Hi, next project: our own dual-lift assembly AGV. We run body-marriage stations in car plants under service contracts. The vehicle drives under a hanging car body, keeps pace with the line at up to 6 m/min, and raises the powertrain in front and the rear axle behind. Our own fitters look after it, so they must get at batteries, fuses and drives without stripping it. We need 40 a year, at about €95,000 each in parts and labour.

Each lift takes 1,000 kg, centred within 100 mm of its middle. Parts go on at 800 mm or lower and must reach 1,400 mm within 12 s. Lift centres have to suit 2,450 to 2,700 mm. Once up, one fitter must be able to shift the load with under 250 N: 100 mm lengthwise and 60 mm sideways from centre, and 4° round, each way. It must be locked again for driving. Between stations I want 40 m/min, plus creeping sideways into a berth. Keep it within 5.3 x 2.3 m, 1,000 mm high when driving, and 4.5 t empty. Floors are indoor concrete, within 6 mm of level under the vehicle, with magnetic guide tape, RFID tags and 48 V charging contacts. EN ISO 3691-4 and EN 1570-1 apply. A 200 kg parts pallet straddles the middle on four legs: feet 120 mm square, centres 1,540 across by 1,010 along, free below up to 550 mm above the floor. People will put a foot on the housings (1,000 N). Each rear corner needs a hand-set arm for resting loose pipes.

The shop is a steel fabricator with a small machine shop. There's no money for moulds or casting tools, and the one mill that takes a whole vehicle frame is hired by the day, so a frame goes on it once.

## Design

**What the marriage asks for**

A load of 1,000 kg is 9.8 kN. Platform, table and moving arms add about 4 kN (estimate), so each lift raises about 13.8 kN. A load 100 mm off centre adds 981 N m of tilt, and 1,727 N m once the table has also floated 76 sideways. Empty mass is estimated at 3.6 t, but a sum over the pieces comes nearer 4.0 t, so I size the running gear for 6.2 t laden, pallet included.

**Design decisions**

1. **The lifts own the centreline, so the wheels go to the corners.** Each lift base is 740 wide and 1,390 long, so no steered wheel fits on the centreline under either. Two steered drive wheels stand on one diagonal, 780 out and 1,760 from the middle, and four twin castors carry the rest. Four driven corners would share the load better, but they double the drives and take the two corners that the electrics need. The cost aim settles it.
   - Rolling drag at 2% is 6,200 x 9.81 x 0.02 = 1.2 kN. Two wheels at 215 N m on a 125 radius give 3.4 kN.
   - A 1.5 kW motor at 3,000 rpm through 50:1 turns a 250 wheel once a second: 47 m/min.

2. **Six supports on a floor that isn't flat.** Rigid drive wheels would lose grip in a dip. Each drive unit therefore hangs from a hinged plate, and two springs press down its free end.
   - Each spring gives about 2.17 kN. The lever is 574/282, so the wheel gets 8.8 kN, plus about 1 kN of its own weight.
   - The wheel can rise 9.8 and drop 14.8.
   - The price is twist: the castors on the other diagonal may see 18 kN (estimate), and under a frame too stiff to twist (60.8 - 19.6)/2 = 20.6 each. They are rated 2,000 kg, or 19.6 kN, which isn't shown to be enough: the frame's twist must be worked out, or stronger castors chosen, before release.

3. **Sideways without dragging the tyre.** Each wheel steers ±92.5° on a crossed roller ring. Scrubbing a 90 wide tyre takes about 0.7 x 9,800 x 0.09/4 = 154 N m. A 400 W motor through 400:1 gives 430 N m and turns the wheel at 45°/s. Slip rings carry the motor leads, so they don't wind up.

4. **965 of lift out of a low package.** A single scissor opening to 45° would need arms of 1,840 under an 1,100 platform. Two stages need 920.
   - Pushing the scissor's foot would take 2 x 9.8/tan 10.8° = 103 kN at the bottom, for the payload alone. A telescopic ball screw in the middle lifts directly instead, and the scissors only guide.
   - Three screw stages extend 322 each. Two would extend 483 each, and there is only about 385 of height to house them.
   - A 3 kW motor through 24:1 gives 17 kN at 102 mm/s.
   - Ball screws run back, so a second brake sits on the worm. It must hold 13,800 x 0.05/(2π x 12) = 9.2 N m and is rated 12.
   - Deep inner arms tied by box tubes limit the platform's roll.

5. **Different cars, one vehicle.** With the front load centred, a fixed rear lift would have to carry its load up to 125 off centre, and only 100 is allowed. So the whole rear lift slides from -240 to +120 on four short size 30 rails, driven along a rack by the same type of motor, gearbox and pinion as the steering. Stainless leaves cover the gap, spaced evenly by lazy tongs. At full reach they still lap 16.

6. **A table that floats, then comes home.** Two crossed rail sets with a 15 plate between them would stand 75 high before anything lets the table turn. Twelve sprung ball units on a hard plate take 66 and give all three motions.
   - The balls are fixed under the table, so they travel with the load.
   - A self-locking screw draws two jaws into vees, which centres, squares and locks the table at any height.
   - Lowered, the table also drops over two fixed pins.

7. **One visit to the big mill.** The frame is S355 box, 200 x 80 x 8. A whole laden lift at mid-span between the castors gives 16.6 kN x 2.36 m/4 = 9.8 kN m over two beams, about 26 MPa. Welding pulls such a frame out of true, so the four rail beds and the rack bed are milled, and the deck holes drilled, in one clamping afterwards.

8. **People around a moving tonne.** A scanner at each end looks through a slot, with bumpers below and safety edges along the flanks. Side scanners would add cost, so speed is limited by steering angle instead: 0.785 m/s straight, 0.05 m/s fully sideways, and at most 0.15 m/s with a lift up. A latch props the empty platform for service.

9. **Power within reach.** Two 48 V, 100 Ah lead-acid packs slide out on trays and plug in as they go home. The main, charge and control fuses and the isolator sit under a separate part of the centre cover. Drives sit in the two free corners, under flush lids.

**How it is made**

- Frame: sawn box and laser-cut plate, welded, then milled and drilled.
- Housings: laser-cut and bent sheet, mostly 3 mm, on 3 mm shims that absorb the frame's welding error.
- Scissor arms: 25 mm plate, welded in pairs to their cross tubes, then bored in line.
- Wheel carriers: plate, cheek and gussets welded, then machined together.
- Spindles and hubs: turned C45. Pivot pins: turned 42CrMo4.
- Leaf guides: acetal, milled, because 40 a year pays for no mould.
- Bought: motors, gearboxes, jacks, bearings, rails, castors, ball units, sensors and controls.

**Cables**

Power and signals mostly pass the frame in separate rows of lined or deburred holes. Each servo motor has one hybrid lead. Loops of 175 radius follow the slide, and the platform's leads climb the scissor arms.

**Order of assembly**

1. Weld, mill, drill and paint the frame.
2. Build the drive units on the bench. Press the bearing cups into the hub alone, then slide the cones onto the spindle, so no pressing force crosses a roller. Bolt the castors to the frame, then hang the units and set the springs.
3. Fit rails, rack and slide plate.
4. Bolt down each lift base; add jack, motor, scissors, latch and platform.
5. Fit centring drive, ball plate and table.
6. Fit electrics, batteries and cables.
7. Fit decks, centre cover, housings, stop buttons, arms and safety edges.

**Check against the brief**

- Line pace, 6 m/min: met. 9 m/min is allowed with the lifts up.
- 1,000 kg a lift: met on drive force, 17 kN against 13.8. Platform roll, about 0.5° at worst (estimate), is to be tested.
- Heights: met. Front 601 to 1,566, rear 693 to 1,658.
- 12 s: met, 965/102 = 9.5 s. Opening the jaws takes another 23 s before the table floats.
- Lift centres: met, 2,395 to 2,755.
- Float: travel met, ±127, ±76 and ±5°; hand force missed. The push, about 1,100 x 9.81 x 0.02 = 216 N on the level, is to be tested. Pushing up the 0.5° of roll adds 1,100 x 9.81 x sin 0.5° = 94, and a floor 6 out across the castors' 1,480 adds 1,100 x 9.81 x 6/1,480 = 44; 354 in all misses the 250. A removable hand lever between platform and table must gear the push down 2:1, to 177. Where it can bear is still to be worked out: at full float the table passes the platform's edge by 445 + 127 - 550 = 22 lengthwise and 320 + 76 - 370 = 26 sideways.
- Locking: met on force, and to be tested. The jaws need 640 N on the level, and up to 640 x 354/216 = 1,049 with the roll and the floor's slope. A 10:1 gear would give them only 700, so the centring motor has 20:1: 0.15 x 20 x 0.85 x 0.35 x 2π/0.004 = 1,400 N. Its drive holds the current to the rated value, so a stop puts no more than that on a roller. The jaws take 230/10 = 23 s to open.
- 40 m/min: met on straights, 47 up to 1.5° of steering; missed in bends, where the limit is 24 up to 4° and 12 up to 12°. This stays open: either side scanners go on, or the buyer agrees to slower bends.
- Sideways: met, at a crawl of 3 m/min.
- Size: met, 4,744 x 2,054, and 905 high with the rear arms folded in.
- 4.5 t: met on either estimate; to be weighed.
- Floor: met on wheel travel, open on castor load (decision 2). 6 mm under one castor pair moves the drive end 6 x 2,940/2,360 = 7.5, within the 9.8.
- Tape, tags and 48 V contacts: fitted for, with two tape sensors and a tag reader 30 above the floor. The sprung charging shoes hang 20 above it; whether they reach depends on the height of the buyer's contacts, which I must ask for.
- Standards: to be tested.
- Pallet: met. The rests leave 134 for each foot, and the highest cover below is at about 518. Sideways, only friction would hold it, so an upright plate closes the outer end of each rest and stops a foot after 850 - 830 = 20.
- 1,000 N on the housings: to be tested; 3 mm tops will flex.
- Rear arms: met, locking every 15°.
- Access: met for the drives and for the main, charge and control fuses. Under the telescopic leaves the charge fuse would be out of reach, so it sits under the main fuse's cover, beside the isolator. A battery change also means unscrewing a side panel and a safety edge, four screws and two; whether the fitters can live with that is a question for the buyer, and otherwise both need quick fasteners.
- €95,000: not costed; parts and hours must be added up before release. Two driven wheels, lead-acid packs, one lift design used twice and no moulds serve it.
- One visit to the big mill: met, with beds and deck holes cut in one clamping.
- 40 a year: no part needs a dedicated mould; the shop's hours are not costed.

The model that follows doesn't have the hand lever yet. I won't release it until the table has one.

design.py (build123d, millimetres) builds the pieces and their assembly, and ends with product, the parts list, where each made piece names the folder of its shop programs. Its other words: bodies: what moves as one, the first standing still; joins: how the copies of a body hold; joints: a tree, each at 0 in the pose drawn; flexible: thin and springy; stops: copies that meet at the end of a range; loops: pins that close a linkage; couples: gears, screws, belts and cables; followers: pushed along until they touch; rolls: how it runs on the floor; springs: their two ends; cables: drawn only; order: each copy with the way it comes from, and how far; show: about six seconds of the product at work; along: threaded on before the wire is fixed; slings: cloth or cord fast to two bodies; carries: the load of its use; yearly: how many are made in a year; spec: the ratings, loads, sizes and flows of such a product; drives: what moves each axis; tools: tool points with their payload. Part 1 of 6:

FILE: design.py
"""Dual-lift automotive assembly AGV: x across, y from front to rear, z up."""
import math
from contextlib import contextmanager

from build123d import *


# ---- Standards
PITCH = {3: 0.5, 4: 0.7, 5: 0.8, 6: 1, 8: 1.25, 10: 1.5, 12: 1.75, 16: 2}  # ISO 261 coarse
CLEAR = {3: 3.4, 4: 4.5, 5: 5.5, 6: 6.6, 8: 9, 10: 11, 12: 13.5, 16: 17.5}  # ISO 273 medium
CAP_HEAD = {3: (5.5, 2.5), 4: (7, 3), 5: (8.5, 4), 6: (10, 5), 8: (13, 6), 10: (16, 8), 12: (18, 10)}  # ISO 4762: head, key
BUTTON_HEAD = {4: (7.6, 2.2), 5: (9.5, 2.75), 6: (10.5, 3.3), 8: (14, 4.4)}  # ISO 7380: across, high
FLANGE_HEAD = (13.6, 1.2)  # ISO 7380-2, M6: the flange, across and thick
SMALL_KEY = {4: 2.5, 5: 3, 6: 4, 8: 5, 10: 6}
NUT = {4: (7, 3.2), 16: (24, 14.8)}  # ISO 4032: flats, high
WASHER, WIDE_WASHER = (5.3, 10, 1), (5.3, 15, 2)  # ISO 7089 and DIN 7349, M5
CLINCH = (6.4, 0.9, 8.7, 2)  # self-clinching nut M5: hole, shank, body, high
SINK = 2.24  # ISO 10642 head, in diameters
KEY = {25: (8, 7, 32, 4, 3.3), 32: (10, 8, 50, 5, 3.3)}  # DIN 6885 by shaft: wide, high, long, seat, keyway
LEAD_IN = 1

# ---- Body
HALF_W, HALF_L = 1000, 2200
SKIN = 3
SKIRT_Z, PANEL_Z = 100, 125
FRONT_TOP, REAR_TOP, DECK_TOP = 370, 510, 260
DECK_Y = (-1220, 740)
DECK_T = 5
REAR_SEAM, SEAM = 1200, 2
PANEL_SEAMS = (-675, 195)
WELL_X, WELL_FRONT, REAR_WELL_X, REAR_WELL_END = 385, -2075, 400, 2120
WELL_WALL_X, WELL_WALL_Y, WELL_WALL_FOOT = 394, (-2090, -1227), 235
NICHE, NICHE_DROP, NICHE_SHELF = 55, (109, 45), 66
LAMP, LAMP_H, LAMP_HOLES, LAMP_DUCT = 48, 54, [(24, 16), (48, 46)], (36, 30)
SCAN_SLOT = (430, 329, 357)
SCAN_TILT = 5  # the beam leaves by the slot's middle, dips to 200 above the floor 1.6 m ahead, and finds a person who lies there
SCANNER, SCAN_WINDOW = (80, 76, 75), (60, 70, 24)  # body; window's lower and upper diameter and height
SPEED_LIMITS = {1.5: 0.785, 4: 0.4, 12: 0.2, 30: 0.1, 92.5: 0.05}  # m/s, up to each steering angle of either wheel
JACKING_NOTCH = (60, 125)
HATCH_Y, HATCH_Z, HATCH_R, HATCH_LAP = (-1695, -1270), (120, 304), 45, 22
HATCH_SCREWS = [(y, z) for y in (HATCH_Y[0] + 11, HATCH_Y[1] - 11) for z in (150, 240)]
VENT_X, VENT_Z, STRIP_X, STRIP_T = (445, 997), (168, 362), (-520, -435), 2
GRILLE_AT, GRILLE = (700, 247), (240, 120)
VENT_SCREWS = [(465, 185), (465, 345), (975, 185)]
FAN_HOLES = [(x, y) for x in (-52.5, 52.5) for y in (-52.5, 52.5)]
RESET_Z = 160
BUMPER_DEPTH, BUMPER_Z, BUMPER_BACK, BUMPER_BACK_TOP = 175, (48, 123), 5, 146
BUMPER_SCREWS = [(x, 134) for x in (-900, -550, -200, 200, 550, 900)]
BUMPER_HOLE, BUMPER_RECESS = 7, (15.5, 3.5)  # ISO 273 coarse; the head's recess, wide and deep
BUMPER_DATUM, BUMPER_SLOT = BUMPER_SCREWS[2], 5  # one round hole centres the bumper; the others are slots, longer by this
EDGE_Z, EDGE_H, EDGE_RAIL_T, EDGE_OUT, EDGE_CAP_T = 71, 54, 12, 33, 12
EDGE_SCREWS = {"front": (-2100, -1550, -760), "middle": (-662, 182), "rear": (280, 900, 1550, 2100)}
FRONT_HOOD_SCREWS = [(y, 115) for y in (-2080, -1850, -1245)]
SHORT_HOOD_SCREWS = [(y, 115) for y in (790, 1150)]
LONG_HOOD_SCREWS = [(y, 115) for y in (1250, 1650, 2080)]
PANEL_SCREW_Z, PANEL_SCREW_IN = (125, 230), 12
LID, FRONT_LID, REAR_LID, LID_LAP = 460, (710, -1900), (742, 1510), 18  # flush service lids
LID_SCREWS = [(170, -115), (170, 115)]
HOOD_GAP = 3  # on each side of the welded frame, shimmed at every screw

# ---- Frame
BEAM = (80, 200, 8, 16)  # EN 10219 box: wide, high, wall, corner
BEAM_X, FRAME_Z = 440, (55, 255)
BEAM_Z = sum(FRAME_Z) / 2
BEAM_IN, BEAM_OUT = BEAM_X - BEAM[0] / 2, BEAM_X + BEAM[0] / 2
BAY_FLOOR_T, PLATE_T, FLOOR_T, PAD_T = 6, 10, 12, 20
SILL_Z = FRAME_Z[0] - PLATE_T
SKIN_X, SKIN_Y = HALF_W - SKIN, HALF_L - SKIN
FRAME_OUT = SKIN_X - HOOD_GAP
FRAME_X, FRAME_Y = FRAME_OUT - PLATE_T, SKIN_Y - BUMPER_BACK - PLATE_T
END_BEAM_Y = FRAME_Y - BEAM[0] / 2
CROSS_BEAM_Y = (-END_BEAM_Y, -600, -60, END_BEAM_Y)
OUTRIGGER_Y = (-1380, -980, -690, 210, 980, 1380)
BAY_Y = (OUTRIGGER_Y[2] + BEAM[0] / 2, OUTRIGGER_Y[3] - BEAM[0] / 2)  # battery bay
EDGE_SPANS = {"front": (-SKIN_Y, PANEL_SEAMS[0] - 1), "middle": PANEL_SEAMS, "rear": (PANEL_SEAMS[1] + 1, SKIN_Y)}
EDGE_SHORT = {"front": 0, "middle": 23, "rear": 0}  # the middle rail's screws lie open: it comes off for a change of battery
DUCT, DUCT_X, FEED_X, POWER_Z, SIGNAL_Z = 50, 525, 585, 110, 200
BEAM_DUCTS = {"front lift": (-830, 130), "signals": (-440, SIGNAL_Z), "feed": (-330, POWER_Z), "battery": (-240, 160), "slide": (1180, 100)}
END_DUCTS = [(y, z) for y in (-END_BEAM_Y, END_BEAM_Y) for z in (POWER_Z, SIGNAL_Z)]
CROSS_DUCTS = (-200, 0, 200)
OUTRIGGER_DUCTS = {"signals": (DUCT_X, SIGNAL_Z), "power": (DUCT_X, POWER_Z), "feed": (FEED_X, POWER_Z)}
GROMMET, DUCT_GROMMET = (14, 10, 9), (DUCT, 48, 9)  # hole, bore, length
SENSOR_HOLES, SENSOR_DUCT = [(-60, 0), (60, 0)], (130, 14)
DECK_BEAM_SCREWS, DECK_SCREW_X = (-1150, -520, 80, 680), 930
FRONT_FLOOR_Y, REAR_FLOOR_Y = (-2090, -110), (150, 1950)
POST_D, POST_TAP = 25, 14
FRONT_POSTS, REAR_POSTS = (-2040, -1290), (970, 1280, 1935)
CASTOR_AT, CASTOR_H, CASTOR_D, CASTOR_TRAIL = (740, 1180), 215, 160, 45
CASTOR_TREAD, CASTOR_GAP = 60, 26  # each of the twin wheels, and between their treads
CASTOR_PAD = (240, OUTRIGGER_Y[5] - OUTRIGGER_Y[4] - BEAM[0])
CASTOR_HOLES = [(x, y) for x in (-70, 70) for y in (-52.5, 52.5)]  # EN 12532 plate 140 x 105

# ---- Pivots of the scissors, latches and swing plates
PIN_D, PIN_HEAD, PIN_L, KEEPER_AT = 30, (60, 6), 62, (-23, 0)
PIN_FIT = PIN_D - 0.04  # f7: it is pushed in by hand
BUSH_D, BUSH_L, BUSH_FLANGE = 34, 26, (42, 2)  # ISO 3547
LINK_T, SHIM_T, SIDE_PLAY = 25, 2, 0.4  # the washer between two links is chosen from 0.5 to 3.5 to give this play
LINK_STEP = LINK_T + SHIM_T + BUSH_FLANGE[1] + SIDE_PLAY
PIN_GRIP = LINK_STEP + LINK_T
GROOVE = (28.6, PIN_GRIP + 3, 1.6)  # DIN 471: diameter, place, width; clear of two plates at their thickest
LUG_H, LUG_R, LUG_FOOT, LUG_HOLES = 40, 30, (110, 16), (-44, 44)

# ---- Drive units, about the steering axis with x toward the motor
DRIVE_AT = (-780, -1760)
WHEEL_D, WHEEL_W, HUB_D = 250, 90, 200
AXLE_Z = WHEEL_D / 2
TAPER = (120, 165, 29, 23)  # ISO 355 32924: bore, outside, wide, cup
CONE_SEAT = TAPER[0] - 0.02  # h6 on this size: the cones stand still under their load, and slide on so that the nut can set them
CUP_SEAT = TAPER[1] - 0.03  # N7: the cups turn under it, and are pressed in
HUB_ENDS, HUB_RIB, TYRE_SEAT = (-62, 52), 8, HUB_D + 0.08
BEARING_END = HUB_RIB + TAPER[2]
SEAL_D, SPINDLE_BORE, SPINDLE_THREAD, SPINDLE_END = 140, 92, 115, -58
CHEEK_X, CHEEK_T, CHEEK_R, SPINDLE_FLANGE = 70, 25, 96, 14
CHEEK_TOP_W, GUSSET, GUSSET_T, GUSSET_Y = 160, 60, 12, 56
SPINDLE_PCD, SPINDLE_ANGLES = 166, [a + b for a in (0, 90, 180, 270) for b in (-15, 15)]
CAP_T, CAP_PCD, CAP_BOSS, AXLE_D = 14, 183, (60, -20), 32
GEARBOX_FLANGE = 12
BIG_SERVO = dict(square=130, spigot=110, pcd=145, screw=8, shaft=22, flange=12)
SMALL_SERVO = dict(square=60, spigot=50, pcd=70, screw=5, shaft=14, flange=8)
TRACTION_STACK, LIFT_STACK, SMALL_STACK = (118, 38, 22), (200, 45, 25), (78, 30, 20)  # stator, brake, encoder
TURNTABLE_Z, TURNTABLE_T, TURNTABLE_R, PILOT_DEPTH, RELIEF_D = 257, 15, 138, 2, 186
CABLE_SLOT, LEAD_OUT_Z = (35, 70, 38), 246  # middle, long, wide
SLIP_RING, SLIP_HEAD, SLIP_SCREWS, SLIP_OUTLET = (84, 50, 110), (60, 56, 10), [(0, -49), (0, 49)], (53, 67)  # case, core, flange
LEAD_CHANNEL, SWITCH_HEAD_H = (18, 240), 6  # the traction lead lies in the swing plate, so that all on it stays 6 under the hood at full rise
RING = (115, 240, 28, 178, 139, 217)  # crossed roller ring: bore, outside, wide, rollers, inner and outer screws
RING_Z = TURNTABLE_Z + TURNTABLE_T - PILOT_DEPTH
MODULE, RING_TEETH, PINION_TEETH, BACKLASH = 3, 96, 24, 0.15
GEAR_T, GEAR_BORE = 22, 90
STEER_CENTRES, STEER_ANGLE, STEER_RANGE = MODULE * (RING_TEETH + PINION_TEETH) / 2, 45, 92.5
STEER_SWITCH_AT = (165, 102)  # radius, and angle from the pinion: each switch sees it at 91 degrees
PINION_Z, PINION_HUB, PINION_BORE = (2, 18, 36), 50, 25  # hub, teeth and end from the gearbox's face
REDUCER_L, REDUCER_SPIGOT, REDUCER_PCD, REDUCER_FLANGE = 92, 80, 100, 10
SWING_Z, SWING_W, SWING_Y = RING_Z + RING[2] + GEAR_T, 350, (-338, 320)
SWING_PIVOT, SWING_LUG_X, SWING_RANGE = -282, 80, (-3, 2)  # the wheel drops 15 and rises 10
PAD_Z = SWING_Z - 2 * LUG_H
SPRING_AT = [(-150, 292), (150, 292)]
SPRING = dict(wire=10, outer=76, active_coils=9, free_length=205, fitted_length=150)  # 9.8 kN on the wheel, and 5 kN at full drop
SEAT_T, ROD_L, ROD_SLOT, STOP_NUT_H, FLANGE_NUT = 8, 300, (27, 18), 19.6, (34.5, 16)
SPRING_DROP, SPRING_RISE = [(SPRING_AT[0][1] - SWING_PIVOT + rim) * math.tan(math.radians(abs(angle))) for angle, rim in zip(SWING_RANGE, (9, FLANGE_NUT[0] / 2))]
TRACTION_RATIO, REDUCER_RATIO = 50, 100

# ---- Lift module, about the column, z from the underside of its base
FRONT_LIFT_Y, REAR_LIFT_Y, STROKE = -1505, 1130, 965
LIFT_X, LIFT_Y, LIFT_TOP, SKIRT_H = 370, 550, 460, 123
BOX_Y, BOX_VENT = (576, 840), (715, 325)
BASE_T, PLATFORM_T = 20, 15
PLATFORM_Z = LIFT_TOP - PLATFORM_T
BASE_BOLTS = [(x, y) for x in (-320, 320) for y in (-490, 200, 780)]
ARM_L, ARM_H, INNER_X = 920, 70, 205
OUTER_X = INNER_X + LINK_STEP
PIVOT_Z = BASE_T + LUG_H
STAGE = (PLATFORM_Z - LUG_H - PIVOT_Z) / 2
ARM_ANGLE = math.degrees(math.asin(STAGE / ARM_L))
PIVOT_Y = ARM_L / 2 * math.cos(math.radians(ARM_ANGLE))
TUBE_D, TUBE_WALL, OUTER_TUBES = 48.3, 8, (180, 740)
# Box sections to EN 10219 tie the inner arms; they hold the platform's roll to 0.26 degrees a kN m, and 0.14 at full lift
INNER_TUBES = {"Torque tube": ((160, 80, 8, 16), (280, 26)), "Inner tube": ((80, 80, 8, 16), (800, -6))}  # section, place on the arm
WELD_LAND = 8
TRACK, TRACK_Y, ROLLER_D, ROLLER_W = (80, 40, 8), (-490, -160), 63.4, 33
WORM_X, WORM_Z, WORM_D, GEARBOX_Y, GEARBOX_TOP, SHAFT_Y = 80, 65, 25, 700, 150, (105, 645)
JACK_BOLTS = [(x, y) for x in (-105, 135) for y in (-70, 70)]
GEARBOX_BOLTS = [(x, y) for x in (-78, 78) for y in (-30, 30)]
RAM_BOLTS = [(x, y) for x in (-35, 35) for y in (-35, 35)]
JACK_BRAKE_D, JACK_BRAKE_Y = 105, (-146, -96)
JACK_LEAD, WORM_RATIO, BEVEL_RATIO = 50, 12, 2
LATCH_X, LATCH_Y, LATCH_BAR = 272, -30, (18, 55)
LATCH_TEETH, LATCH_TIP, LATCH_RAMP = (96, 148, 200, 252), (3, 4), 40  # by the roller's travel
THRUST_BLOCK, THRUST_X = (25, 30, 16), 322.5
SOLENOID, SOLENOID_STROKE, SOLENOID_HOLES, ARMATURE = (80, 100), 20, [(0, -50), (0, 50)], (38, 35, 92)
LEVER, LEVER_Z, LEVER_PULL, LEVER_SLOT, LEVER_SCREWS, LATCH_HORN = (320, 36, 10), 104, 140, (110, 148, 10), [(15, 0), (45, 0)], 60  # from the latch's pivot
SOLENOID_AT, PULL_NUT = (LATCH_X + LEVER[1] / 2, LATCH_Y + LEVER_PULL), (13, 17.9, 9.4)
SWITCH_H, SWITCH_HOLES = 50, [(0, -12), (0, 12)]
TOP_SWITCH, DOWN_SWITCH, DOWN_SWITCH_Z = (-289, -165), (57, 0), PLATFORM_Z - SWITCH_H - 4  # the second from the rear lock post
LOCK_AT, LOCK_POST_D, LOCK_D, LOCK_HOLE, LOCK_PLAY, LOCK_MOUTH, STOP_T = [(96, -415), (-96, 415)], 50, 32, 22, 1, 34, 10
LOCK_ROOM = 2  # all round each lock pin, in the platform and the ball plate
BOX_POSTS = [(-250, 705), (250, 705)]
LIFT_JUNCTION, LIFT_DUCT = (-128, 780), (-100, 640)
GUARD, GUARD_TOP, GUARD_LIP = (362, 542), 190, 24
PLEATS, PLEAT_INSETS, COLLAR = 28, (4, 34), 18  # 1730 of cloth for 1220 of height
SKIRT_SIDE_SCREWS, SKIRT_END_SCREWS, SKIRT_RETURN = (-490, -360, 20, 400), (-290, 290), 40
SKIRT_WINDOW = ((445, 525), (375, 440))
PENDANT_Y, PENDANT = -425, (160, 70, 24)
HANDLE_X, HANDLE_Y, HANDLE_SPAN, HANDLE_H = 354, -405, 200, 38
BALL_PLATE, BALL_PLATE_T, BALL_H = (670, 960, 70), 20, 46  # wide, long, corner
BALLS = [(x, side * y) for x in (-220, 220) for y in (150, 210, 270) for side in (-1, 1)]  # under the table, so that they go with its load
BALL_D, BALL_CASE, BALL_STUD = 30, 50, (8, 10)
BALL_PLATE_SCREWS = [(a * x, b * y) for x, y in ((98, 290), (180, 452)) for a in (-1, 1) for b in (-1, 1)]  # where no ball runs
TABLE, TABLE_T = (640, 890, 100), 20
TABLE_Z = LIFT_TOP + BALL_PLATE_T + BALL_H
PALLET_PINS, PALLET_PIN = [(-220, -405), (220, 405)], (16, 25)
TOOL_HOLES = [(x, y) for x in (-40, 40) for y in (-410, 410)] + [(x, y) for x in (-300, 300) for y in (-50, 50)]
FLOAT_Y, FLOAT_X, FLOAT_YAW = 127, 76, 5
RAIL_20 = dict(long=760, wide=20, high=17.5, holes=13, pitch=60, screw=5, head=9.5, sink=8.5, top=30, gap=4.6, car=(77.5, 63), body=42, flange=10, bolts=(40, 53), thread=6)
SADDLE, SADDLE_T, FLOAT_STOP, STOP_BAR = (224, 124), 15, (32, 30, 20), (25, 80, 25)
STOP_BAR_X, STOP_BAR_SCREWS, FLOAT_STOP_Y = 96, [(0, -22), (0, 22)], FLOAT_Y + STOP_BAR[1] / 2 + FLOAT_STOP[1]
FLOAT_WINDOW, WINDOW_R = (80, 436, 46), 10  # half width, half length, and the bays for the lock pins
SLIDER, CROSS_TRACK, T_SLOT, CROSS_STOP = 110, (400, 70, 16), (36, 52, 11), (20, 36, 15)
SLIDER_PLAY = (2, 4)  # under and over its head: it carries nothing, though the balls give 1, the plates bend 1 and their thickness strays
SLOT_L, SLOT_R = SLIDER + 2 * (FLOAT_X + CROSS_STOP[0]), 6.5
CROSS_TRACK_SCREWS = [(x, y) for x in (-180, 180) for y in (-24, 24)]
YAW_STOP_X, YAW_BUFFER, YAW_PIN = 100, (20, 15, 7.8), (8, 28)
YAW_STOP_Y = (CROSS_TRACK[1] + YAW_BUFFER[0]) / 2 / math.cos(math.radians(FLOAT_YAW)) + YAW_STOP_X * math.tan(math.radians(FLOAT_YAW))
YAW_STOPS = [(a * YAW_STOP_X, b * YAW_STOP_Y) for a in (1, -1) for b in (-1, 1)]
JAW, JAW_Y, JAW_NOSE, JAW_STROKE = (156, 68, 20), 106, (32, 47), 230  # two jaws centre and lock the table; the nose carries a roller
CAM_ROLLER = (26, 12, 10, 23, 0.6)  # ISO 7063 stud track roller: outside, wide, stud, its length, side washers
VEE_T, VEE_BACK, VEE_SIDE, VEE_MOUTH = 12, (55, 80), (135, 180), 115
VEE_APEX = JAW_Y + JAW_NOSE[1] - CAM_ROLLER[0] / math.sqrt(2)
VEE_SCREWS = [(side * x, y) for x, y in ((35, 105), (100, 192)) for side in (-1, 1)]
SCREW_X, SCREW_Z, SCREW_D, SCREW_LEAD, SCREW_JOURNAL = 56, 15, 16, 4, (10, 20)  # Tr 16 x 4, half right-handed and half left
SCREW_NUT, SCREW_NUT_HOLES = (40, 70), [(-13.5, -20), (13.5, 20)]
SCREW_END = JAW_Y + JAW_STROKE + SCREW_NUT[1] / 2
SCREW_BLOCK, SCREW_FOOT, SCREW_FOOT_HOLES, CENTRING_MOTOR = (40, 48, 36), (62, 20, 8), [(-52, 34), (-32, 34)], (40, 160)
CENTRE_SWITCH_LAP, CENTRE_SWITCH_H = 3, 27  # a jaw's leading edge passes its switch's axis by this as it shuts
CENTRE_SWITCHES = [(-SCREW_X, side * (JAW_Y - JAW[1] / 2 + CENTRE_SWITCH_LAP)) for side in (-1, 1)]

# ---- Rear slide
SLIDE_RANGE = (-240, 120)
RAIL_30 = dict(long=520, wide=28, high=26, holes=7, pitch=80, screw=8, head=14, sink=12, top=42, gap=6, car=(97.4, 90), body=58, flange=16, bolts=(52, 72), thread=10)
SLIDE_MIDDLE = sum(SLIDE_RANGE) / 2  # rails and rack are centred on the stroke
BED_W, SHOULDER, RAIL_SEAT, RACK_SEAT, CARRIAGE_SEAT = 45, 4.5, 30.5, 22.5, (110, 0.5)
CARRIAGES = [(x, y) for x in (-260, 260) for y in (760, 1700)]
SLIDE_Z, SLIDE_T, SLIDE_FRONT = FRAME_Z[0] + RAIL_SEAT + RAIL_30["top"] - CARRIAGE_SEAT[1], 20, 410
SLIDE_MOTOR, SLIDE_DUCT = (-100, 480), (-100, 550)
RACK, RACK_TEETH, RACK_LINE = (35, 25), 50, 18  # pitch line from the screws
STRIKER_AT, STRIKER, BUFFER, BUFFER_Z = (-40, 1230), (60, 20, 60), (40, 20), 37
SLIDE_SWITCHES = [(STRIKER_AT[0] + 52, STRIKER_AT[1] + y) for y in SLIDE_RANGE]
SLIDE_POSTS = [(-270, 480), (270, 480)]
CLEATS, CLEAT, CLEAT_HOLES = [(-205, 1090), (145, 1150)], (56, 24, 63), [(-20, 0), (20, 0)]  # on the floor, and under the slide
CLEAT_BORES = {19: 10, 36: 22, 53: 10}  # by height
APRON_W, APRON_CASE, APRON_Y, APRON_Z, APRON_BAR, APRON_SCREWS = 770, 60, 2155, 503, (5, 28), (-300, 300)  # roller blind over the well behind the slide
APRON_SCREW_Z, APRON_FIXING_Y = APRON_Z + 18, APRON_Y + 28

# ---- Telescopic cover
LEAF_T, LEAF_STEP, LEAF_PITCH, LEAF_L, ROOF_SLOPE = 2, 5, 95, 135, 7
LEAVES = ("First", "Second", "Third", "Fourth", "Fifth", "Fixed")
LEAF_X, LEAF_EAVES, LEAF_FOOT = 370, 366, 264
WEB_T, WEB_Y, WEB_FOOT, WIPER_W, WIPER_FOOT = 3, 131, 305, 10, 274
TONG, TONG_PIN, TONG_BRACKET, TONG_Z, TONG_PLAY = (75, 16, 5), 6, (40, 15, 25), 300, 0.05
LEAF_TAB, LEAF_TAB_AT = (27, 28), (358.5, -318)
SLIDE_HOOD_Y, SLIDE_HOOD_Z = (290, REAR_LIFT_Y - LIFT_Y - 26), (269, 515)  # a finger's room to the platform's skirt, EN 1570-1
TAIL_Y, END_HOOD_Y, END_HOOD_EAVES = (-503, -345), (-660, -495), 392
END_HOOD_SCREWS, HOOD_BAND_Y = [(386, -648), (386, -510)], (-575, -555)
GUIDE_X, GUIDE_Y, GUIDE_T, GUIDE_LIP, GROOVE_W = (322, 380), (-335, 337), 8, (6, 22), 3.1
GROOVE_RUN_OUT = 10  # past both ends of each leaf's travel, so that the slide's buffers stop it and not the cover
GUIDE_SCREWS = [(331, y) for y in (-300, 0, 300)]
SETTING_HOLE = 8  # for M5 under a wide washer: guides, fixed leaf and end hood are set to the leaves, 1.5 either way on each deck

# ---- Stalks, mast, pallet rests and folding arms
STALK, STALK_X, STALK_Z, STALK_TILT, STALK_BOLTS, STALK_DUCT = (50, 30, 3, 6), 865, (-82, 200), 35, (-66, -24), (11, -45)
STALK_PAD_X, STALK_PAD_H = (835, 925), 108
STALK_CAP, STATION, STATION_HOLES = (84, 60, 5), (84, 60, 48), [(-28, -23), (28, 23)]
MAST_AT, MAST_H, MAST_FOOT, MAST_HOLES = (900, 540), 225, (80, 100, 6), [(x, y) for x in (-28, 28) for y in (-38, 38)]
YOKE, YOKE_T, TRACKER_X, TRACKER_HOLES, MAST_GUSSET = (95, 60, 110), 4, 35, [(0, -21), (0, 21)], (45, 100, 8)
RESTS, REST, REST_T, REST_HOLES = [(770, 210), (770, -800)], (160, 150, 112), 8, [(x, y) for x in (-40, 40) for y in (-38, 38)]
REST_PAD, REST_SINK = (140, 100, 50), (11, 15)
PALLET_SWITCH_HOLES = [(-15, 85), (15, 85)]
STAND_AT, STAND_BASE, STAND_FOOT = (625, 1935), (290, 350, 25), (290, 250, 20)
STAND_BOLTS = [(x, y) for x in (-105, 105) for y in (-100, 100)]
STAND_Z, STAND_TOP, STAND_W, STAND_CHEEK_T = STAND_BASE[2] + STAND_FOOT[2], 395, 70, 6
BACK_POST, FRONT_POST, FRONT_POST_TOP = (-135, -123), (45, 85), 205
KNUCKLE, FLAP_T, FLAP_W, FLAP_SLOPE, FLAP_RUNS = 25, 8, 66, 41, (125, 255, 35)
FLAP_HINGE = (BACK_POST[1] + KNUCKLE / 2 + FLAP_T, 365)
FLAP_STOP, FLAP_STOP_D, FLAP_STOP_L, SPARE_KNOB_Z = 34, 16, 58, 145
SECTOR_R, INDEX_R, INDEX_ANGLE, INDEX_STEP, INDEX_NUT, KNOB_BUSH = 52, 44, -12, 15, (18, 6), (14, 7)
PORTAL_H, PORTAL_LEG, PORTAL_FOOT = 36, 26, (24, 16)

# ---- Supply and controls
DRAWER, DRAWER_X, DRAWER_Z = (425, 76, 19), 770, 52  # telescopic slides: long, high, thick
DRAWER_SCREWS, DRAWER_TAPS = [(x, 0) for x in (-130, 0, 130)], [(x, 0) for x in (-165, -60, 60, 165)]
TRAY_X, TRAY_L, TRAY_H, TRAY_HANDLE_Z, BATTERY = (570, 954), BAY_Y[1] - BAY_Y[0] - 2 * DRAWER[2], 90, 70, (360, 766, 180)
BATTERY_SCREWS, PLUG_HOLES, PLUG_NOSE = [(x, y) for x in (-140, 130) for y in (-330, 330)], [(-40, 0), (40, 0)], (46, 18, 15)
CONTROL_AT, CONTROL_PLATE, CONTROL_T, SPACER_H = (770, -1790), (400, 620), 5, 12
CONTROL_SCREWS = [(x, y) for x in (-185, 185) for y in (-295, 295)]
CASES = {  # long, wide, high, sockets
    "Large drive": (140, 60, 130, 3), "Small drive": (140, 40, 110, 3), "Converter": (140, 65, 60, 5), "Vehicle controller": (140, 90, 70, 5),
    "Safety controller": (140, 60, 90, 4), "Input box": (150, 55, 35, 10), "Bus block": (140, 45, 45, 5), "Lift junction": (175, 45, 35, 7),
    "Isolator": (110, 70, 60, 4), "Main fuse": (90, 45, 45, 2), "Main contactor": (110, 70, 70, 4), "Battery monitor": (130, 50, 45, 5),
    "Charge fuse": (90, 70, 50, 3), "Control fuse": (70, 35, 35, 2)}
DRIVE_SLOTS = [(95, y) for y in (-240, -160, -80, 0)]
CONTROL_SLOTS = [("Input box", (-95, -240)), ("Input box", (-95, -170)), ("Bus block", (-95, 240)),
                 ("Safety controller", (-95, 140)), ("Converter", (95, 230)), ("Vehicle controller", (95, 110))]
SHELF_AT, SHELF_Y, SHELF_RISE = (CONTROL_AT[0], -1446), (-310, 110), 200  # the rear plate stands on posts, 235 under its lid and ahead of the stand
SHELF_SCREWS = [(x, y) for x in (-120, 170) for y in (-295, -115)]
SHELF_SLOTS = [*CONTROL_SLOTS[:2], ("Bus block", (-95, 77))]
BUS_SOCKETS = {"Input box": (0, 9), "Lift junction": (6,)}  # 7/8 inch, for supply and CAN; the others are M12 ports
POWER_SLOTS = {"Isolator": (0, -490), "Main fuse": (-220, -510), "Battery monitor": (-220, -160), "Main contactor": (0, -330),
               "Charge fuse": (200, -470), "Control fuse": (180, -530)}
ISOLATOR_SHAFT, ISOLATOR_SHAFT_L = (-28, -26), 372
COLLECTOR_AT, COLLECTOR, COLLECTOR_HOLES = (150, -200), (160, 90), [(-95, 0), (95, 0)]
BOARD, BOARD_AT, STANDOFF_H = (160, 120, 2), (-95, -10), 10
BOARD_HOLES = [(x, y) for x in (-74, 74) for y in (-54, 54)]
BOARD_PLUGS = [(x, y) for y in (-50, 50) for x in (-51, -17, 17, 51)]  # four drives; input boxes, stop circuit, supply, contactor

UP, DOWN, RIGHT, LEFT, BACK, FORE = (0, 0, 1), (0, 0, -1), (1, 0, 0), (-1, 0, 0), (0, 1, 0), (0, -1, 0)
CUT = Mode.SUBTRACT
STANDING = (Align.CENTER, Align.CENTER, Align.MIN)
HANGING = (Align.CENTER, Align.CENTER, Align.MAX)
ALONG_Y = Plane(origin=(0, 0, 0), x_dir=(0, 0, 1), z_dir=BACK)


# ======== Features

def both(half, middle=0):
    return (middle - half, middle + half)


def polar(radius, angle):
    return (radius * math.cos(math.radians(angle)), radius * math.sin(math.radians(angle)))


def bolt_circle(diameter, count, start=0):
    return [polar(diameter / 2, start + 360 * k / count) for k in range(count)]


def moved(points, by):
    return [(x + by[0], y + by[1]) for x, y in points]


def patch(xs, ys, radius=0, mode=Mode.ADD):
    """A rectangle of the open sketch, between limits."""
    with Locations((sum(xs) / 2, sum(ys) / 2)):
        if radius:
            RectangleRounded(abs(xs[1] - xs[0]), abs(ys[1] - ys[0]), radius, mode=mode)
        else:
            Rectangle(abs(xs[1] - xs[0]), abs(ys[1] - ys[0]), mode=mode)


def outline(points, mode=Mode.ADD):
    """A polygon of the open sketch, whichever way round its corners are given."""
    area = sum(a[0] * b[1] - b[0] * a[1] for a, b in zip(points, [*points[1:], points[0]]))
    Polygon(*(points if area > 0 else points[::-1]), align=None, mode=mode)


def block(xs, ys, zs, radius=0, mode=Mode.ADD):
    """A pad or pocket between limits, its upright corners rounded."""
    with BuildSketch(Plane.XY.offset(min(zs))) as plan:
        patch(xs, ys, radius)
    extrude(plan.sketch, abs(zs[1] - zs[0]), mode=mode)


def boss(diameter, ends, points=((0, 0),), plane=Plane.XY, mode=Mode.ADD):
    """Round pads or bores, square to a plane, between two heights above it."""
    with Locations(*[plane.location * Pos(x, y, min(ends)) for x, y in points]):
        Cylinder(diameter / 2, abs(ends[1] - ends[0]), align=STANDING, mode=mode)


def face_at(face):
    return face if isinstance(face, Plane) else Plane.XY.offset(face)


def holes(diameter, points, face, depth, mouth=0):
    """Holes into a face (a plane or a height), with a 90 degree mouth if one is given."""
    boss(diameter, (-depth, 0), points, face_at(face), CUT)
    if mouth:
        with Locations(*[face_at(face).location * Pos(x, y) for x, y in points]):
            Cone(diameter / 2, mouth / 2, (mouth - diameter) / 2, align=HANGING, mode=CUT)


def countersunk(size, points, face, depth):
    holes(CLEAR[size], points, face, depth, SINK * size)


def blind_taps(size, points, face, depth):
    """Blind tapped holes; the tap drill goes three pitches deeper."""
    holes(size, points, face, depth)
    holes(round(size - PITCH[size] + 0.01, 1), points, face, depth + 3 * PITCH[size])


def turned(profile, mode=Mode.ADD):
    """A revolve about z of (diameter, z) corners."""
    with BuildSketch(Plane.XZ) as half:
        outline([(d / 2, z) for d, z in profile])
    revolve(half.sketch, Axis.Z, mode=mode)


def box_section(section, ends, plane=Plane.YZ):
    wide, high, wall, corner = section
    with BuildSketch(plane.offset(ends[0])) as tube:
        RectangleRounded(wide, high, corner)
        RectangleRounded(wide - 2 * wall, high - 2 * wall, corner - wall, mode=CUT)
    extrude(tube.sketch, ends[1] - ends[0])


def folded(path, thick, plane, ends, radius=None):
    """Sheet bent along a path. The metal lies to the right of the path; the inside radius is one thickness unless given."""
    radius = radius or thick
    points = [Vector(p) for p in path]
    ways = [(b - a).normalized() for a, b in zip(points, points[1:])]
    rights = [Vector(w.Y, -w.X) for w in ways]
    others = [p + (a + b) * (thick / (1 + a.dot(b))) for p, a, b in zip(points, [rights[0], *rights], [*rights, rights[-1]])]
    with BuildSketch(plane.offset(min(ends))) as section:
        outline([(p.X, p.Y) for p in points + others[::-1]])
        for k in range(1, len(points) - 1):
            outer, inner = (points[k], others[k]) if ways[k - 1].cross(ways[k]).Z < 0 else (others[k], points[k])
            fillet(section.vertices().sort_by_distance(outer)[0], radius + thick)
            fillet(section.vertices().sort_by_distance(inner)[0], radius)
    extrude(section.sketch, abs(ends[1] - ends[0]), dir=plane.z_dir)


def key_seat(shaft, middle, plane=Plane.XY):
    """A key's seat on the +x side of a shaft that stands square to the plane."""
    wide, _, long, seat, _ = KEY[shaft]
    with BuildSketch(Plane(plane.location * Plane.YZ.offset(shaft / 2 - seat).location)) as slot:
        with Locations((0, middle)):
            SlotOverall(long, wide - 0.03, rotation=90)  # P9
    extrude(slot.sketch, seat, mode=CUT)


def keyway(shaft, ends):
    block((0, shaft / 2 + KEY[shaft][4]), both(KEY[shaft][0] / 2), ends, mode=CUT)


def tooth_gaps(teeth, ends):
    """Cuts 20 degree involute teeth into a blank; a tooth stands on +x."""
    pitch = MODULE * teeth / 2
    base, root, tip = pitch * math.cos(math.radians(20)), pitch - 1.25 * MODULE, pitch + MODULE + 0.2

    def flank(radius, side):
        roll = [math.tan(a) - a for a in (math.acos(min(base / radius, 1)), math.radians(20))]
        return polar(radius, side * math.degrees((math.pi * MODULE / 2 + BACKLASH) / (2 * pitch) + roll[0] - roll[1]))

    start = max(base, root)
    with BuildSketch() as gap:
        with BuildLine():
            for side in (-1, 1):
                Spline(*[flank(start + (tip - start) * k / 4, side) for k in range(5)])
                if root < start:
                    Line(flank(root, side), flank(start, side))
            Line(flank(root, -1), flank(root, 1))
            Polyline(flank(tip, -1), (tip + 1, 0), flank(tip, 1))
        make_face()
    with BuildSketch(Plane.XY.offset(ends[0])) as gaps:
        with PolarLocations(0, teeth, 180 / teeth):
            add(gap.sketch)
    extrude(gaps.sketch, ends[1] - ends[0], dir=UP, mode=CUT)


def hexagon(flats, ends, mode=Mode.ADD):
    with BuildSketch(Plane.XY.offset(min(ends))) as plan:
        RegularPolygon(flats / 2, 6, major_radius=False)
    extrude(plan.sketch, abs(ends[1] - ends[0]), mode=mode)


def mirrored(piece, plane=Plane.YZ):
    with BuildPart() as part:
        mirror(piece, plane)
    return part.part


def rail_holes(rail):
    return [((k - (rail["holes"] - 1) / 2) * rail["pitch"], 0) for k in range(rail["holes"])]


def carriage_holes(rail, across=False):
    along, wide = rail["bolts"][::-1] if across else rail["bolts"]
    return [(x, y) for x in both(along / 2) for y in both(wide / 2)]


def case_holes(name):
    return [(x, 0) for x in both(CASES[name][0] / 2 + 8)]


def case_sockets(name):
    long, wide, _, count = CASES[name]
    rows = both(wide / 4) if count > 7 else (0,)
    each = count // len(rows)
    return [(long * ((k + 0.5) / each - 0.5), y) for y in rows for k in range(each)]


def servo_holes(frame):
    return bolt_circle(frame["pcd"], 4, 45)


def panel_holes(span):
    return [(y, z) for y in (span[0] + PANEL_SCREW_IN, span[1] - PANEL_SCREW_IN) for z in PANEL_SCREW_Z]


PANEL_SPANS = [(a + SEAM / 2, b - SEAM / 2) for a, b in zip((DECK_Y[0], *PANEL_SEAMS), (*PANEL_SEAMS, DECK_Y[1]))]
DECK_SCREWS = [(BEAM_X, y) for y in DECK_BEAM_SCREWS] + [(DECK_SCREW_X, y) for y in OUTRIGGER_Y[1:4]]
PORTAL_Y = [y for _, y in moved(STAND_BOLTS[:2], STAND_AT)]
RACK_HOLES = rail_holes(RAIL_30)[1:-1]
CARRIAGE_SCREWS = [p for at in CARRIAGES for p in moved(carriage_holes(RAIL_30, True), at)]
SPINDLE_SCREWS = [polar(SPINDLE_PCD / 2, a) for a in SPINDLE_ANGLES]
STEER_SWITCHES = [polar(STEER_SWITCH_AT[0], a) for a in both(STEER_SWITCH_AT[1], STEER_ANGLE)]


# ======== Frame: box beams and plates, MAG welded

def make_main_beam():
    with BuildPart() as part:
        box_section(BEAM, both(FRAME_Y))
        holes(DUCT, moved([*BEAM_DUCTS.values(), *END_DUCTS], (0, -BEAM_Z)), Plane.XZ.offset(BEAM[0] / 2), BEAM[0])
        holes(6, moved(moved(PLUG_HOLES, BEAM_DUCTS["battery"]), (0, -BEAM_Z)), Plane.XZ.offset(BEAM[0] / 2), BEAM[0])
        holes(6, [(y, 0) for y in DECK_BEAM_SCREWS], BEAM[1] / 2, BEAM[2])
        holes(10, [(y, 0) for y in PORTAL_Y], BEAM[1] / 2, BEAM[2])
    return part.part


def make_cross_beam():
    with BuildPart() as part:
        box_section(BEAM, both(BEAM_IN))
        holes(DUCT, [(x, 0) for x in CROSS_DUCTS], Plane.XZ.offset(BEAM[0] / 2), BEAM[0])
        holes(6, SENSOR_HOLES, BEAM[1] / 2, BEAM[1])
        holes(GROMMET[0], [SENSOR_DUCT], BEAM[1] / 2, BEAM[1])
    return part.part


def make_outrigger():
    with BuildPart() as part:
        box_section(BEAM, (0, FRAME_X - BEAM_OUT))
        holes(DUCT, moved(OUTRIGGER_DUCTS.values(), (-BEAM_OUT, -BEAM_Z)), Plane.XZ.offset(BEAM[0] / 2), BEAM[0])
        holes(6, [(DECK_SCREW_X - BEAM_OUT, 0)], BEAM[1] / 2, BEAM[2])
        holes(6, moved(DRAWER_SCREWS, (DRAWER_X - BEAM_OUT, DRAWER_Z - BEAM[1] / 2)), Plane.XZ.offset(BEAM[0] / 2), BEAM[0])
    return part.part


def make_front_floor():
    with BuildPart() as part:
        with BuildSketch():
            patch(both(BEAM_X), FRONT_FLOOR_Y)
            for ys in ((-1960, -1720), (-1270, -780)):
                patch(both(260), ys, 40, CUT)
            patch(both(COLLECTOR[0] / 2 + 2, COLLECTOR_AT[0]), both(COLLECTOR[1] / 2 + 2, COLLECTOR_AT[1]), 8, CUT)
        extrude(amount=FLOOR_T)
        holes(12, moved(BASE_BOLTS, (0, FRONT_LIFT_Y)), FLOOR_T, FLOOR_T)
        holes(5, [p for name, at in POWER_SLOTS.items() for p in moved(case_holes(name), at)], FLOOR_T, FLOOR_T)
        holes(8, moved(COLLECTOR_HOLES, COLLECTOR_AT), FLOOR_T, FLOOR_T)
    return part.part


def make_rear_floor():
    with BuildPart() as part:
        with BuildSketch():
            patch(both(BEAM_X), REAR_FLOOR_Y)
            patch((-90, 190), (230, 690), 40, CUT)
            patch(both(40, CLEATS[1][0]), both(25, CLEATS[1][1]), 20, CUT)  # for a key on the moving cable clamp
            patch((20, 190), (1480, 1870), 40, CUT)
        extrude(amount=FLOOR_T)
        holes(4, [p for at in SLIDE_SWITCHES for p in moved(SWITCH_HOLES, at)], FLOOR_T, FLOOR_T)
        holes(6, moved(CLEAT_HOLES, CLEATS[0]), FLOOR_T, FLOOR_T)
    return part.part


def make_bay_floor():
    with BuildPart() as part:
        with BuildSketch():
            patch((BEAM_X + 10 - CONTROL_AT[0], FRAME_X - CONTROL_AT[0]), (-FRAME_Y - CONTROL_AT[1], OUTRIGGER_Y[0] - CONTROL_AT[1]))
        extrude(amount=BAY_FLOOR_T)
        holes(6, CONTROL_SCREWS, BAY_FLOOR_T, BAY_FLOOR_T)
    return part.part


def side_plate(ys, screws, notch=None):
    screws = screws + [p for span in PANEL_SPANS for p in panel_holes(span)] + [(y, EDGE_Z) for row in EDGE_SCREWS.values() for y in row]
    with BuildPart() as part:
        with BuildSketch():
            patch(ys, (SILL_Z, FRAME_Z[1]))
            patch(both(JACKING_NOTCH[0] / 2, math.copysign(DRIVE_AT[1], ys[0])), (SKIRT_Z, JACKING_NOTCH[1]), 5, CUT)
            if notch:
                patch(notch, (HATCH_Z[0] + HATCH_LAP, FRONT_TOP), 20, CUT)
        extrude(amount=PLATE_T)
        holes(6, [p for p in screws if ys[0] < p[0] < ys[1]], PLATE_T, PLATE_T)
        holes(12, [(math.copysign(END_BEAM_Y, ys[0]), EDGE_Z)], PLATE_T, PLATE_T)
    return part.part


def make_front_side_plate():
    return side_plate((-FRAME_Y - PLATE_T, BAY_Y[0]), FRONT_HOOD_SCREWS + HATCH_SCREWS, (HATCH_Y[0] + HATCH_LAP, OUTRIGGER_Y[0] - 60))


def make_rear_side_plate():
    return side_plate((BAY_Y[1], FRAME_Y + PLATE_T), SHORT_HOOD_SCREWS + LONG_HOOD_SCREWS)


def make_end_plate():
    with BuildPart() as part:
        with BuildSketch():
            patch(both(FRAME_X), (SILL_Z, FRAME_Z[1]))
            patch(both(GRILLE[0] / 2 + 10, GRILLE_AT[0]), VENT_Z, 10, CUT)
            patch(both(16), (RESET_Z - 16, FRONT_TOP), 10, CUT)
        extrude(amount=PLATE_T)
        holes(6, BUMPER_SCREWS, PLATE_T, PLATE_T)
        holes(16, [(DUCT_X, sum(BUMPER_Z) / 2)], PLATE_T, PLATE_T)
    return part.part


def make_castor_pad():
    with BuildPart() as part:
        Box(*CASTOR_PAD, PAD_T, align=STANDING)
        holes(12, CASTOR_HOLES, PAD_T, PAD_T)
    return part.part


def make_hinge_pad():
    with BuildPart() as part:
        with BuildSketch():
            patch(both(SWING_W / 2), (BEAM[0] - FRAME_Y - DRIVE_AT[1] - SWING_PIVOT, LUG_FOOT[0] / 2 + 5))
        extrude(amount=PAD_T)
        holes(10, [(x, y) for x in both(SWING_LUG_X + PIN_GRIP - LINK_T / 2) for y in LUG_HOLES], PAD_T, PAD_T)
    return part.part


def make_spring_pad():
    with BuildPart() as part:
        with BuildSketch():
            patch(both(SWING_W / 2 + 17), (-42, OUTRIGGER_Y[0] - BEAM[0] / 2 - DRIVE_AT[1] - SPRING_AT[0][1]))
            with Locations(*[(x, 0) for x, _ in SPRING_AT]):
                SlotOverall(*ROD_SLOT, rotation=90, mode=CUT)
        extrude(amount=PAD_T)
    return part.part


def bed(seat, screws, depth):
    """Seat, shoulder and holes of all five beds are cut in one clamping, after the frame is welded."""
    edge, ends = RAIL_30["wide"] / 2, both(RAIL_30["long"] / 2)
    with BuildPart() as part:
        block(ends, (-edge, BED_W - edge), (0, seat + SHOULDER))
        block(ends, both(edge), (seat, seat + SHOULDER), mode=CUT)
        blind_taps(8, screws, seat, depth)
    return part.part


def make_rail_bed():
    return bed(RAIL_SEAT, rail_holes(RAIL_30), 19)


def make_rack_bed():
    return bed(RACK_SEAT, RACK_HOLES, 13)


def make_buffer_block():
    with BuildPart() as part:
        Box(*STRIKER, align=STANDING)
        holes(8, [(0, BUFFER_Z)], Plane.XZ.offset(STRIKER[1] / 2), STRIKER[1])
    return part.part


def post(height):
    with BuildPart() as part:
        Cylinder(POST_D / 2, height, align=STANDING)
        blind_taps(6, [(0, 0)], height, POST_TAP)
    return part.part


def make_front_post():
    return post(FRONT_TOP - SKIN - FRAME_Z[1])


def make_rear_post():
    return post(REAR_TOP - SKIN - FRAME_Z[1])


def make_shelf_post():
    return post(SPACER_H + SHELF_RISE)

def make_slide_post():
    return post(SLIDE_HOOD_Z[1] - LEAF_T - SLIDE_Z - SLIDE_T)


def make_box_post():
    return post(LIFT_TOP - SKIN - BASE_T)


# ======== Pivots

def pin_profile(dog=0):
    """Its flange is screwed to the first link, and it runs in the bush of the second; a dog may stand behind the flange."""
    head, high = PIN_HEAD
    root, at, wide = GROOVE
    back = [(0, -high - dog), (PIN_D - 2, -high - dog), (PIN_D, 1 - high - dog), (PIN_D, -high)] if dog else [(0, -high)]
    return [*back, (head - 2, -high), (head, 1 - high), (head, 0), (PIN_FIT, 0), (PIN_FIT, at), (root, at),
            (root, at + wide), (PIN_FIT, at + wide), (PIN_FIT, PIN_L - LEAD_IN), (PIN_FIT - 2 * LEAD_IN, PIN_L), (0, PIN_L)]


def flanged_pin(dog=0):
    with BuildPart() as part:
        turned(pin_profile(dog))
        holes(CLEAR[6], [KEEPER_AT], 0, PIN_HEAD[1])
    return part.part


def make_pivot_pin():
    return flanged_pin()


DOG_L = LATCH_X - OUTER_X - PIN_HEAD[1] - 3


def make_catch_pin():
    return flanged_pin(DOG_L)


def lug(bore):
    """A pillow block lying on its side; its foot looks toward -y."""
    with BuildPart() as part:
        with BuildSketch() as side:
            Circle(LUG_R)
            patch(both(LUG_R), (-LUG_H, 0))
            patch(both(LUG_FOOT[0] / 2), (-LUG_H, LUG_FOOT[1] - LUG_H))
            fillet([side.vertices().sort_by_distance((x, LUG_FOOT[1] - LUG_H))[0] for x in both(LUG_R)], 5)
        extrude(amount=LINK_T / 2, both=True)
        holes(bore, [(0, 0)], LINK_T / 2, LINK_T, bore + 2 * LEAD_IN)
        holes(CLEAR[10], [(x, 0) for x in LUG_HOLES], Plane.XZ.offset(LUG_H), LUG_FOOT[1])
        if bore == PIN_D:
            holes(6, [KEEPER_AT], LINK_T / 2, LINK_T)
    return part.part


def make_bush_lug():
    return lug(BUSH_D)


def make_pin_lug():
    return lug(PIN_D)


# ======== Drive unit

SPINDLE_PROFILE = [(SPINDLE_BORE, SPINDLE_END), (SPINDLE_THREAD - 3, SPINDLE_END), (SPINDLE_THREAD, SPINDLE_END + 1.5), (SPINDLE_THREAD, -BEARING_END - 2),
                   (SPINDLE_THREAD - 4, -BEARING_END - 2), (SPINDLE_THREAD - 4, 3 - BEARING_END), (TAPER[0] - 2, 3 - BEARING_END), (CONE_SEAT, 4 - BEARING_END),
                   (CONE_SEAT, BEARING_END), (SEAL_D - 2, BEARING_END), (SEAL_D, BEARING_END + 2), (SEAL_D, CHEEK_X - SPINDLE_FLANGE),
                   (2 * CHEEK_R, CHEEK_X - SPINDLE_FLANGE), (2 * CHEEK_R, CHEEK_X), (BIG_SERVO["spigot"] - 0.06, CHEEK_X),
                   (BIG_SERVO["spigot"] - 0.06, CHEEK_X + 4), (BIG_SERVO["spigot"] - 2, CHEEK_X + 5), (SPINDLE_BORE, CHEEK_X + 5)]


def make_wheel_spindle():
    with BuildPart() as part:
        turned(SPINDLE_PROFILE)
        holes(10, SPINDLE_SCREWS, CHEEK_X, SPINDLE_FLANGE)
    return part.part


HUB_PROFILE = [(TAPER[1] + 2, HUB_ENDS[0]), (HUB_D - 2, HUB_ENDS[0]), (TYRE_SEAT, HUB_ENDS[0] + 3), (TYRE_SEAT, WHEEL_W / 2), (HUB_D + 6, WHEEL_W / 2),
               (HUB_D + 6, HUB_ENDS[1]), (TAPER[1] + 2, HUB_ENDS[1]), (CUP_SEAT, HUB_ENDS[1] - 1), (CUP_SEAT, HUB_RIB), (TAPER[1] - 10, HUB_RIB),
               (TAPER[1] - 10, -HUB_RIB), (CUP_SEAT, -HUB_RIB), (CUP_SEAT, HUB_ENDS[0] + 1)]


def make_wheel_hub():
    """The inner half of the tyre's seat is knurled."""
    with BuildPart() as part:
        turned(HUB_PROFILE)
        blind_taps(8, bolt_circle(CAP_PCD, 6), Plane((0, 0, HUB_ENDS[0]), RIGHT, DOWN), 15)
    return part.part


CAP_FACE = HUB_ENDS[0] - CAP_T
CAP_PROFILE = [(AXLE_D, CAP_FACE), (HUB_D - 4, CAP_FACE), (HUB_D - 2, CAP_FACE + 1), (HUB_D - 2, HUB_ENDS[0]), (TAPER[1] - 0.25, HUB_ENDS[0]),
               (TAPER[1] - 0.25, HUB_ENDS[0] + 2.5), (TAPER[1] - 1, HUB_ENDS[0] + 3), (CAP_BOSS[0], HUB_ENDS[0] + 3), (CAP_BOSS[0], CAP_BOSS[1] - 1),
               (CAP_BOSS[0] - 2, CAP_BOSS[1]), (AXLE_D + 2, CAP_BOSS[1]), (AXLE_D, CAP_BOSS[1] - 1)]


def make_drive_cap():
    with BuildPart() as part:
        turned(CAP_PROFILE)
        keyway(AXLE_D, (CAP_FACE, CAP_BOSS[1]))
        holes(CLEAR[8], bolt_circle(CAP_PCD, 6), HUB_ENDS[0], CAP_T)
    return part.part


def make_wheel_cheek():
    top = TURNTABLE_Z - AXLE_Z
    with BuildPart() as part:
        with BuildSketch():
            Circle(CHEEK_R)
            outline([(-CHEEK_R, 0), (CHEEK_R, 0), (CHEEK_R, top / 2), (CHEEK_TOP_W / 2, top), (-CHEEK_TOP_W / 2, top), (-CHEEK_R, top / 2)])
            patch(both(CABLE_SLOT[2] / 2), both(32, top), 10, CUT)
        extrude(amount=CHEEK_T)
        holes(BIG_SERVO["spigot"], [(0, 0)], CHEEK_T, CHEEK_T, BIG_SERVO["spigot"] + 2 * LEAD_IN)
        holes(CLEAR[10], SPINDLE_SCREWS, CHEEK_T, CHEEK_T)
        holes(8, servo_holes(BIG_SERVO), CHEEK_T, CHEEK_T)
    return part.part


def make_wheel_gusset():
    with BuildPart() as part:
        with BuildSketch():
            outline([(0, -12), (12, 0), (GUSSET, 0), (GUSSET, -10), (10, -GUSSET), (0, -GUSSET)])
        extrude(amount=GUSSET_T / 2, both=True)
    return part.part


def turntable_point(x, y):
    """A point of the drive unit on the turntable, whose x axis points at the pinion."""
    return polar(math.hypot(x, y), math.degrees(math.atan2(y, x)) - STEER_ANGLE)


RELIEF_Z = RING_Z - 1
TURNTABLE_FIXING = bolt_circle(2 * TURNTABLE_R - 18, 4, 45)


def make_turntable():
    with BuildPart() as part:
        with BuildSketch():
            Circle(TURNTABLE_R)
            patch((0, STEER_CENTRES + 55), both(55), 30)
            with Locations(turntable_point(CHEEK_X + CHEEK_T, 0)):
                RectangleRounded(2 * (GUSSET + 12), 2 * (GUSSET_Y + 20), 10, rotation=-STEER_ANGLE)
            with Locations(turntable_point(CABLE_SLOT[0], 0)):
                RectangleRounded(*CABLE_SLOT[1:], 5, rotation=-STEER_ANGLE, mode=CUT)
        extrude(amount=TURNTABLE_T)
        holes(RING[1] + 0.1, [(0, 0)], TURNTABLE_T, PILOT_DEPTH)
        holes(RELIEF_D, [(0, 0)], TURNTABLE_T, PILOT_DEPTH + 1)
        holes(7, TURNTABLE_FIXING, TURNTABLE_T, TURNTABLE_T)
        holes(5, [turntable_point(*at) for at in SLIP_SCREWS], TURNTABLE_T, TURNTABLE_T)
        holes(8, bolt_circle(RING[5], 12, -STEER_ANGLE), TURNTABLE_T, TURNTABLE_T)
        holes(REDUCER_SPIGOT, [(STEER_CENTRES, 0)], TURNTABLE_T, TURNTABLE_T)
        holes(6, moved(bolt_circle(REDUCER_PCD, 4, 45), (STEER_CENTRES, 0)), TURNTABLE_T, TURNTABLE_T)
    return part.part


GEAR_PROFILE = [(GEAR_BORE, -5), (RING[0] - 2, -5), (RING[0] - 0.04, -4), (RING[0] - 0.04, 0), (160, 0), (160, 2), (MODULE * (RING_TEETH + 2), 2),
                (MODULE * (RING_TEETH + 2), GEAR_T), (GEAR_BORE + 4, GEAR_T), (GEAR_BORE, GEAR_T - 2)]


def make_ring_gear():
    with BuildPart() as part:
        turned(GEAR_PROFILE)
        holes(CLEAR[8], bolt_circle(RING[4], 12, 15), GEAR_T, GEAR_T)
        tooth_gaps(RING_TEETH, (2, GEAR_T))
    return part.part


PINION_PROFILE = [(PINION_BORE + 2, PINION_Z[0]), (PINION_HUB - 2, PINION_Z[0]), (PINION_HUB, PINION_Z[0] + 1), (PINION_HUB, PINION_Z[1]),
                  (MODULE * (PINION_TEETH + 2), PINION_Z[1]), (MODULE * (PINION_TEETH + 2), PINION_Z[2]), (PINION_BORE, PINION_Z[2]), (PINION_BORE, PINION_Z[0] + 1)]
SET_SCREW_Z = (PINION_Z[0] + PINION_Z[1]) / 2


def make_pinion():
    with BuildPart() as part:
        turned(PINION_PROFILE)
        keyway(PINION_BORE, PINION_Z[::2])
        holes(5, [(0, SET_SCREW_Z)], Plane.YZ.offset(PINION_HUB / 2), PINION_HUB / 2 - PINION_BORE / 2)
        tooth_gaps(PINION_TEETH, PINION_Z[1:])
    return part.part


def make_swing_plate():
    with BuildPart() as part:
        with BuildSketch():
            patch(both(SWING_W / 2), SWING_Y, 25)
            RectangleRounded(SLIP_HEAD[0] + 0.6, SLIP_HEAD[1] + 0.6, 8, mode=CUT)  # keeps the slip ring's case from turning
            patch(both(LEAD_CHANNEL[0] / 2), (-LEAD_CHANNEL[1], 0), 8, CUT)
        extrude(amount=PAD_T)
        holes(CLEAR[8], bolt_circle(RING[4], 12, 15), PAD_T, PAD_T)
        holes(10, [(x, SWING_PIVOT + y) for x in both(SWING_LUG_X + LINK_T / 2) for y in LUG_HOLES], PAD_T, PAD_T)
        holes(16, SPRING_AT, PAD_T, PAD_T)
        holes(12, STEER_SWITCHES, PAD_T, PAD_T)
    return part.part


SEAT_TOP = SPRING["fitted_length"] - SPRING_RISE
SEAT_SPIGOT = SPRING["outer"] - 2 * SPRING["wire"] - 2
SEAT_PROFILE = [(CLEAR[16], -SEAT_T), (SPRING["outer"] - 2, -SEAT_T), (SPRING["outer"], 1 - SEAT_T), (SPRING["outer"], 0),
                (SEAT_SPIGOT, 0), (SEAT_SPIGOT, 9), (SEAT_SPIGOT - 2, 10), (CLEAR[16], 10)]


def make_spring_seat():
    with BuildPart() as part:
        turned(SEAT_PROFILE)
    return part.part


SLEEVE, SLEEVE_L = (30, 6), SEAT_TOP - 10 - FLANGE_NUT[1]


def make_stop_sleeve():
    with BuildPart() as part:
        with BuildSketch():
            Circle(SLEEVE[0] / 2)
            Circle(SLEEVE[0] / 2 - SLEEVE[1], mode=CUT)
        extrude(amount=SLEEVE_L)
    return part.part


# ======== Lift module

def make_lift_base():
    with BuildPart() as part:
        with BuildSketch():
            patch(both(LIFT_X), (-LIFT_Y, BOX_Y[1]), 6)
            for xs, ys in ((both(160), (-350, JACK_BRAKE_Y[1] + 4)), (both(190), (130, 350)), ((-160, 50), (-500, -390)), ((-50, 190), (390, 490))):
                patch(xs, ys, 30, CUT)
            patch(both(70, LIFT_DUCT[0]), both(50, LIFT_DUCT[1]), 20, CUT)
        extrude(amount=BASE_T)
        holes(CLEAR[12], BASE_BOLTS, BASE_T, BASE_T)
        holes(12, JACK_BOLTS, BASE_T, BASE_T)
        holes(20, moved(CARRIAGE_SCREWS, (0, -REAR_LIFT_Y)), BASE_T, BASE_T)  # room for the heads of the slide's screws
        lugs = [(x, PIVOT_Y) for x in both(OUTER_X + LINK_T / 2)] + [(LATCH_X + PIN_GRIP - LINK_T / 2, LATCH_Y)]
        holes(10, [(x, y + d) for x, y in lugs for d in LUG_HOLES] + moved(GEARBOX_BOLTS, (WORM_X, GEARBOX_Y)), BASE_T, BASE_T)
        holes(5, moved(SOLENOID_HOLES, SOLENOID_AT) + moved(case_holes("Lift junction"), LIFT_JUNCTION), BASE_T, BASE_T)
        blind_taps(4, moved(SWITCH_HOLES, TOP_SWITCH), BASE_T, 12)
    return part.part
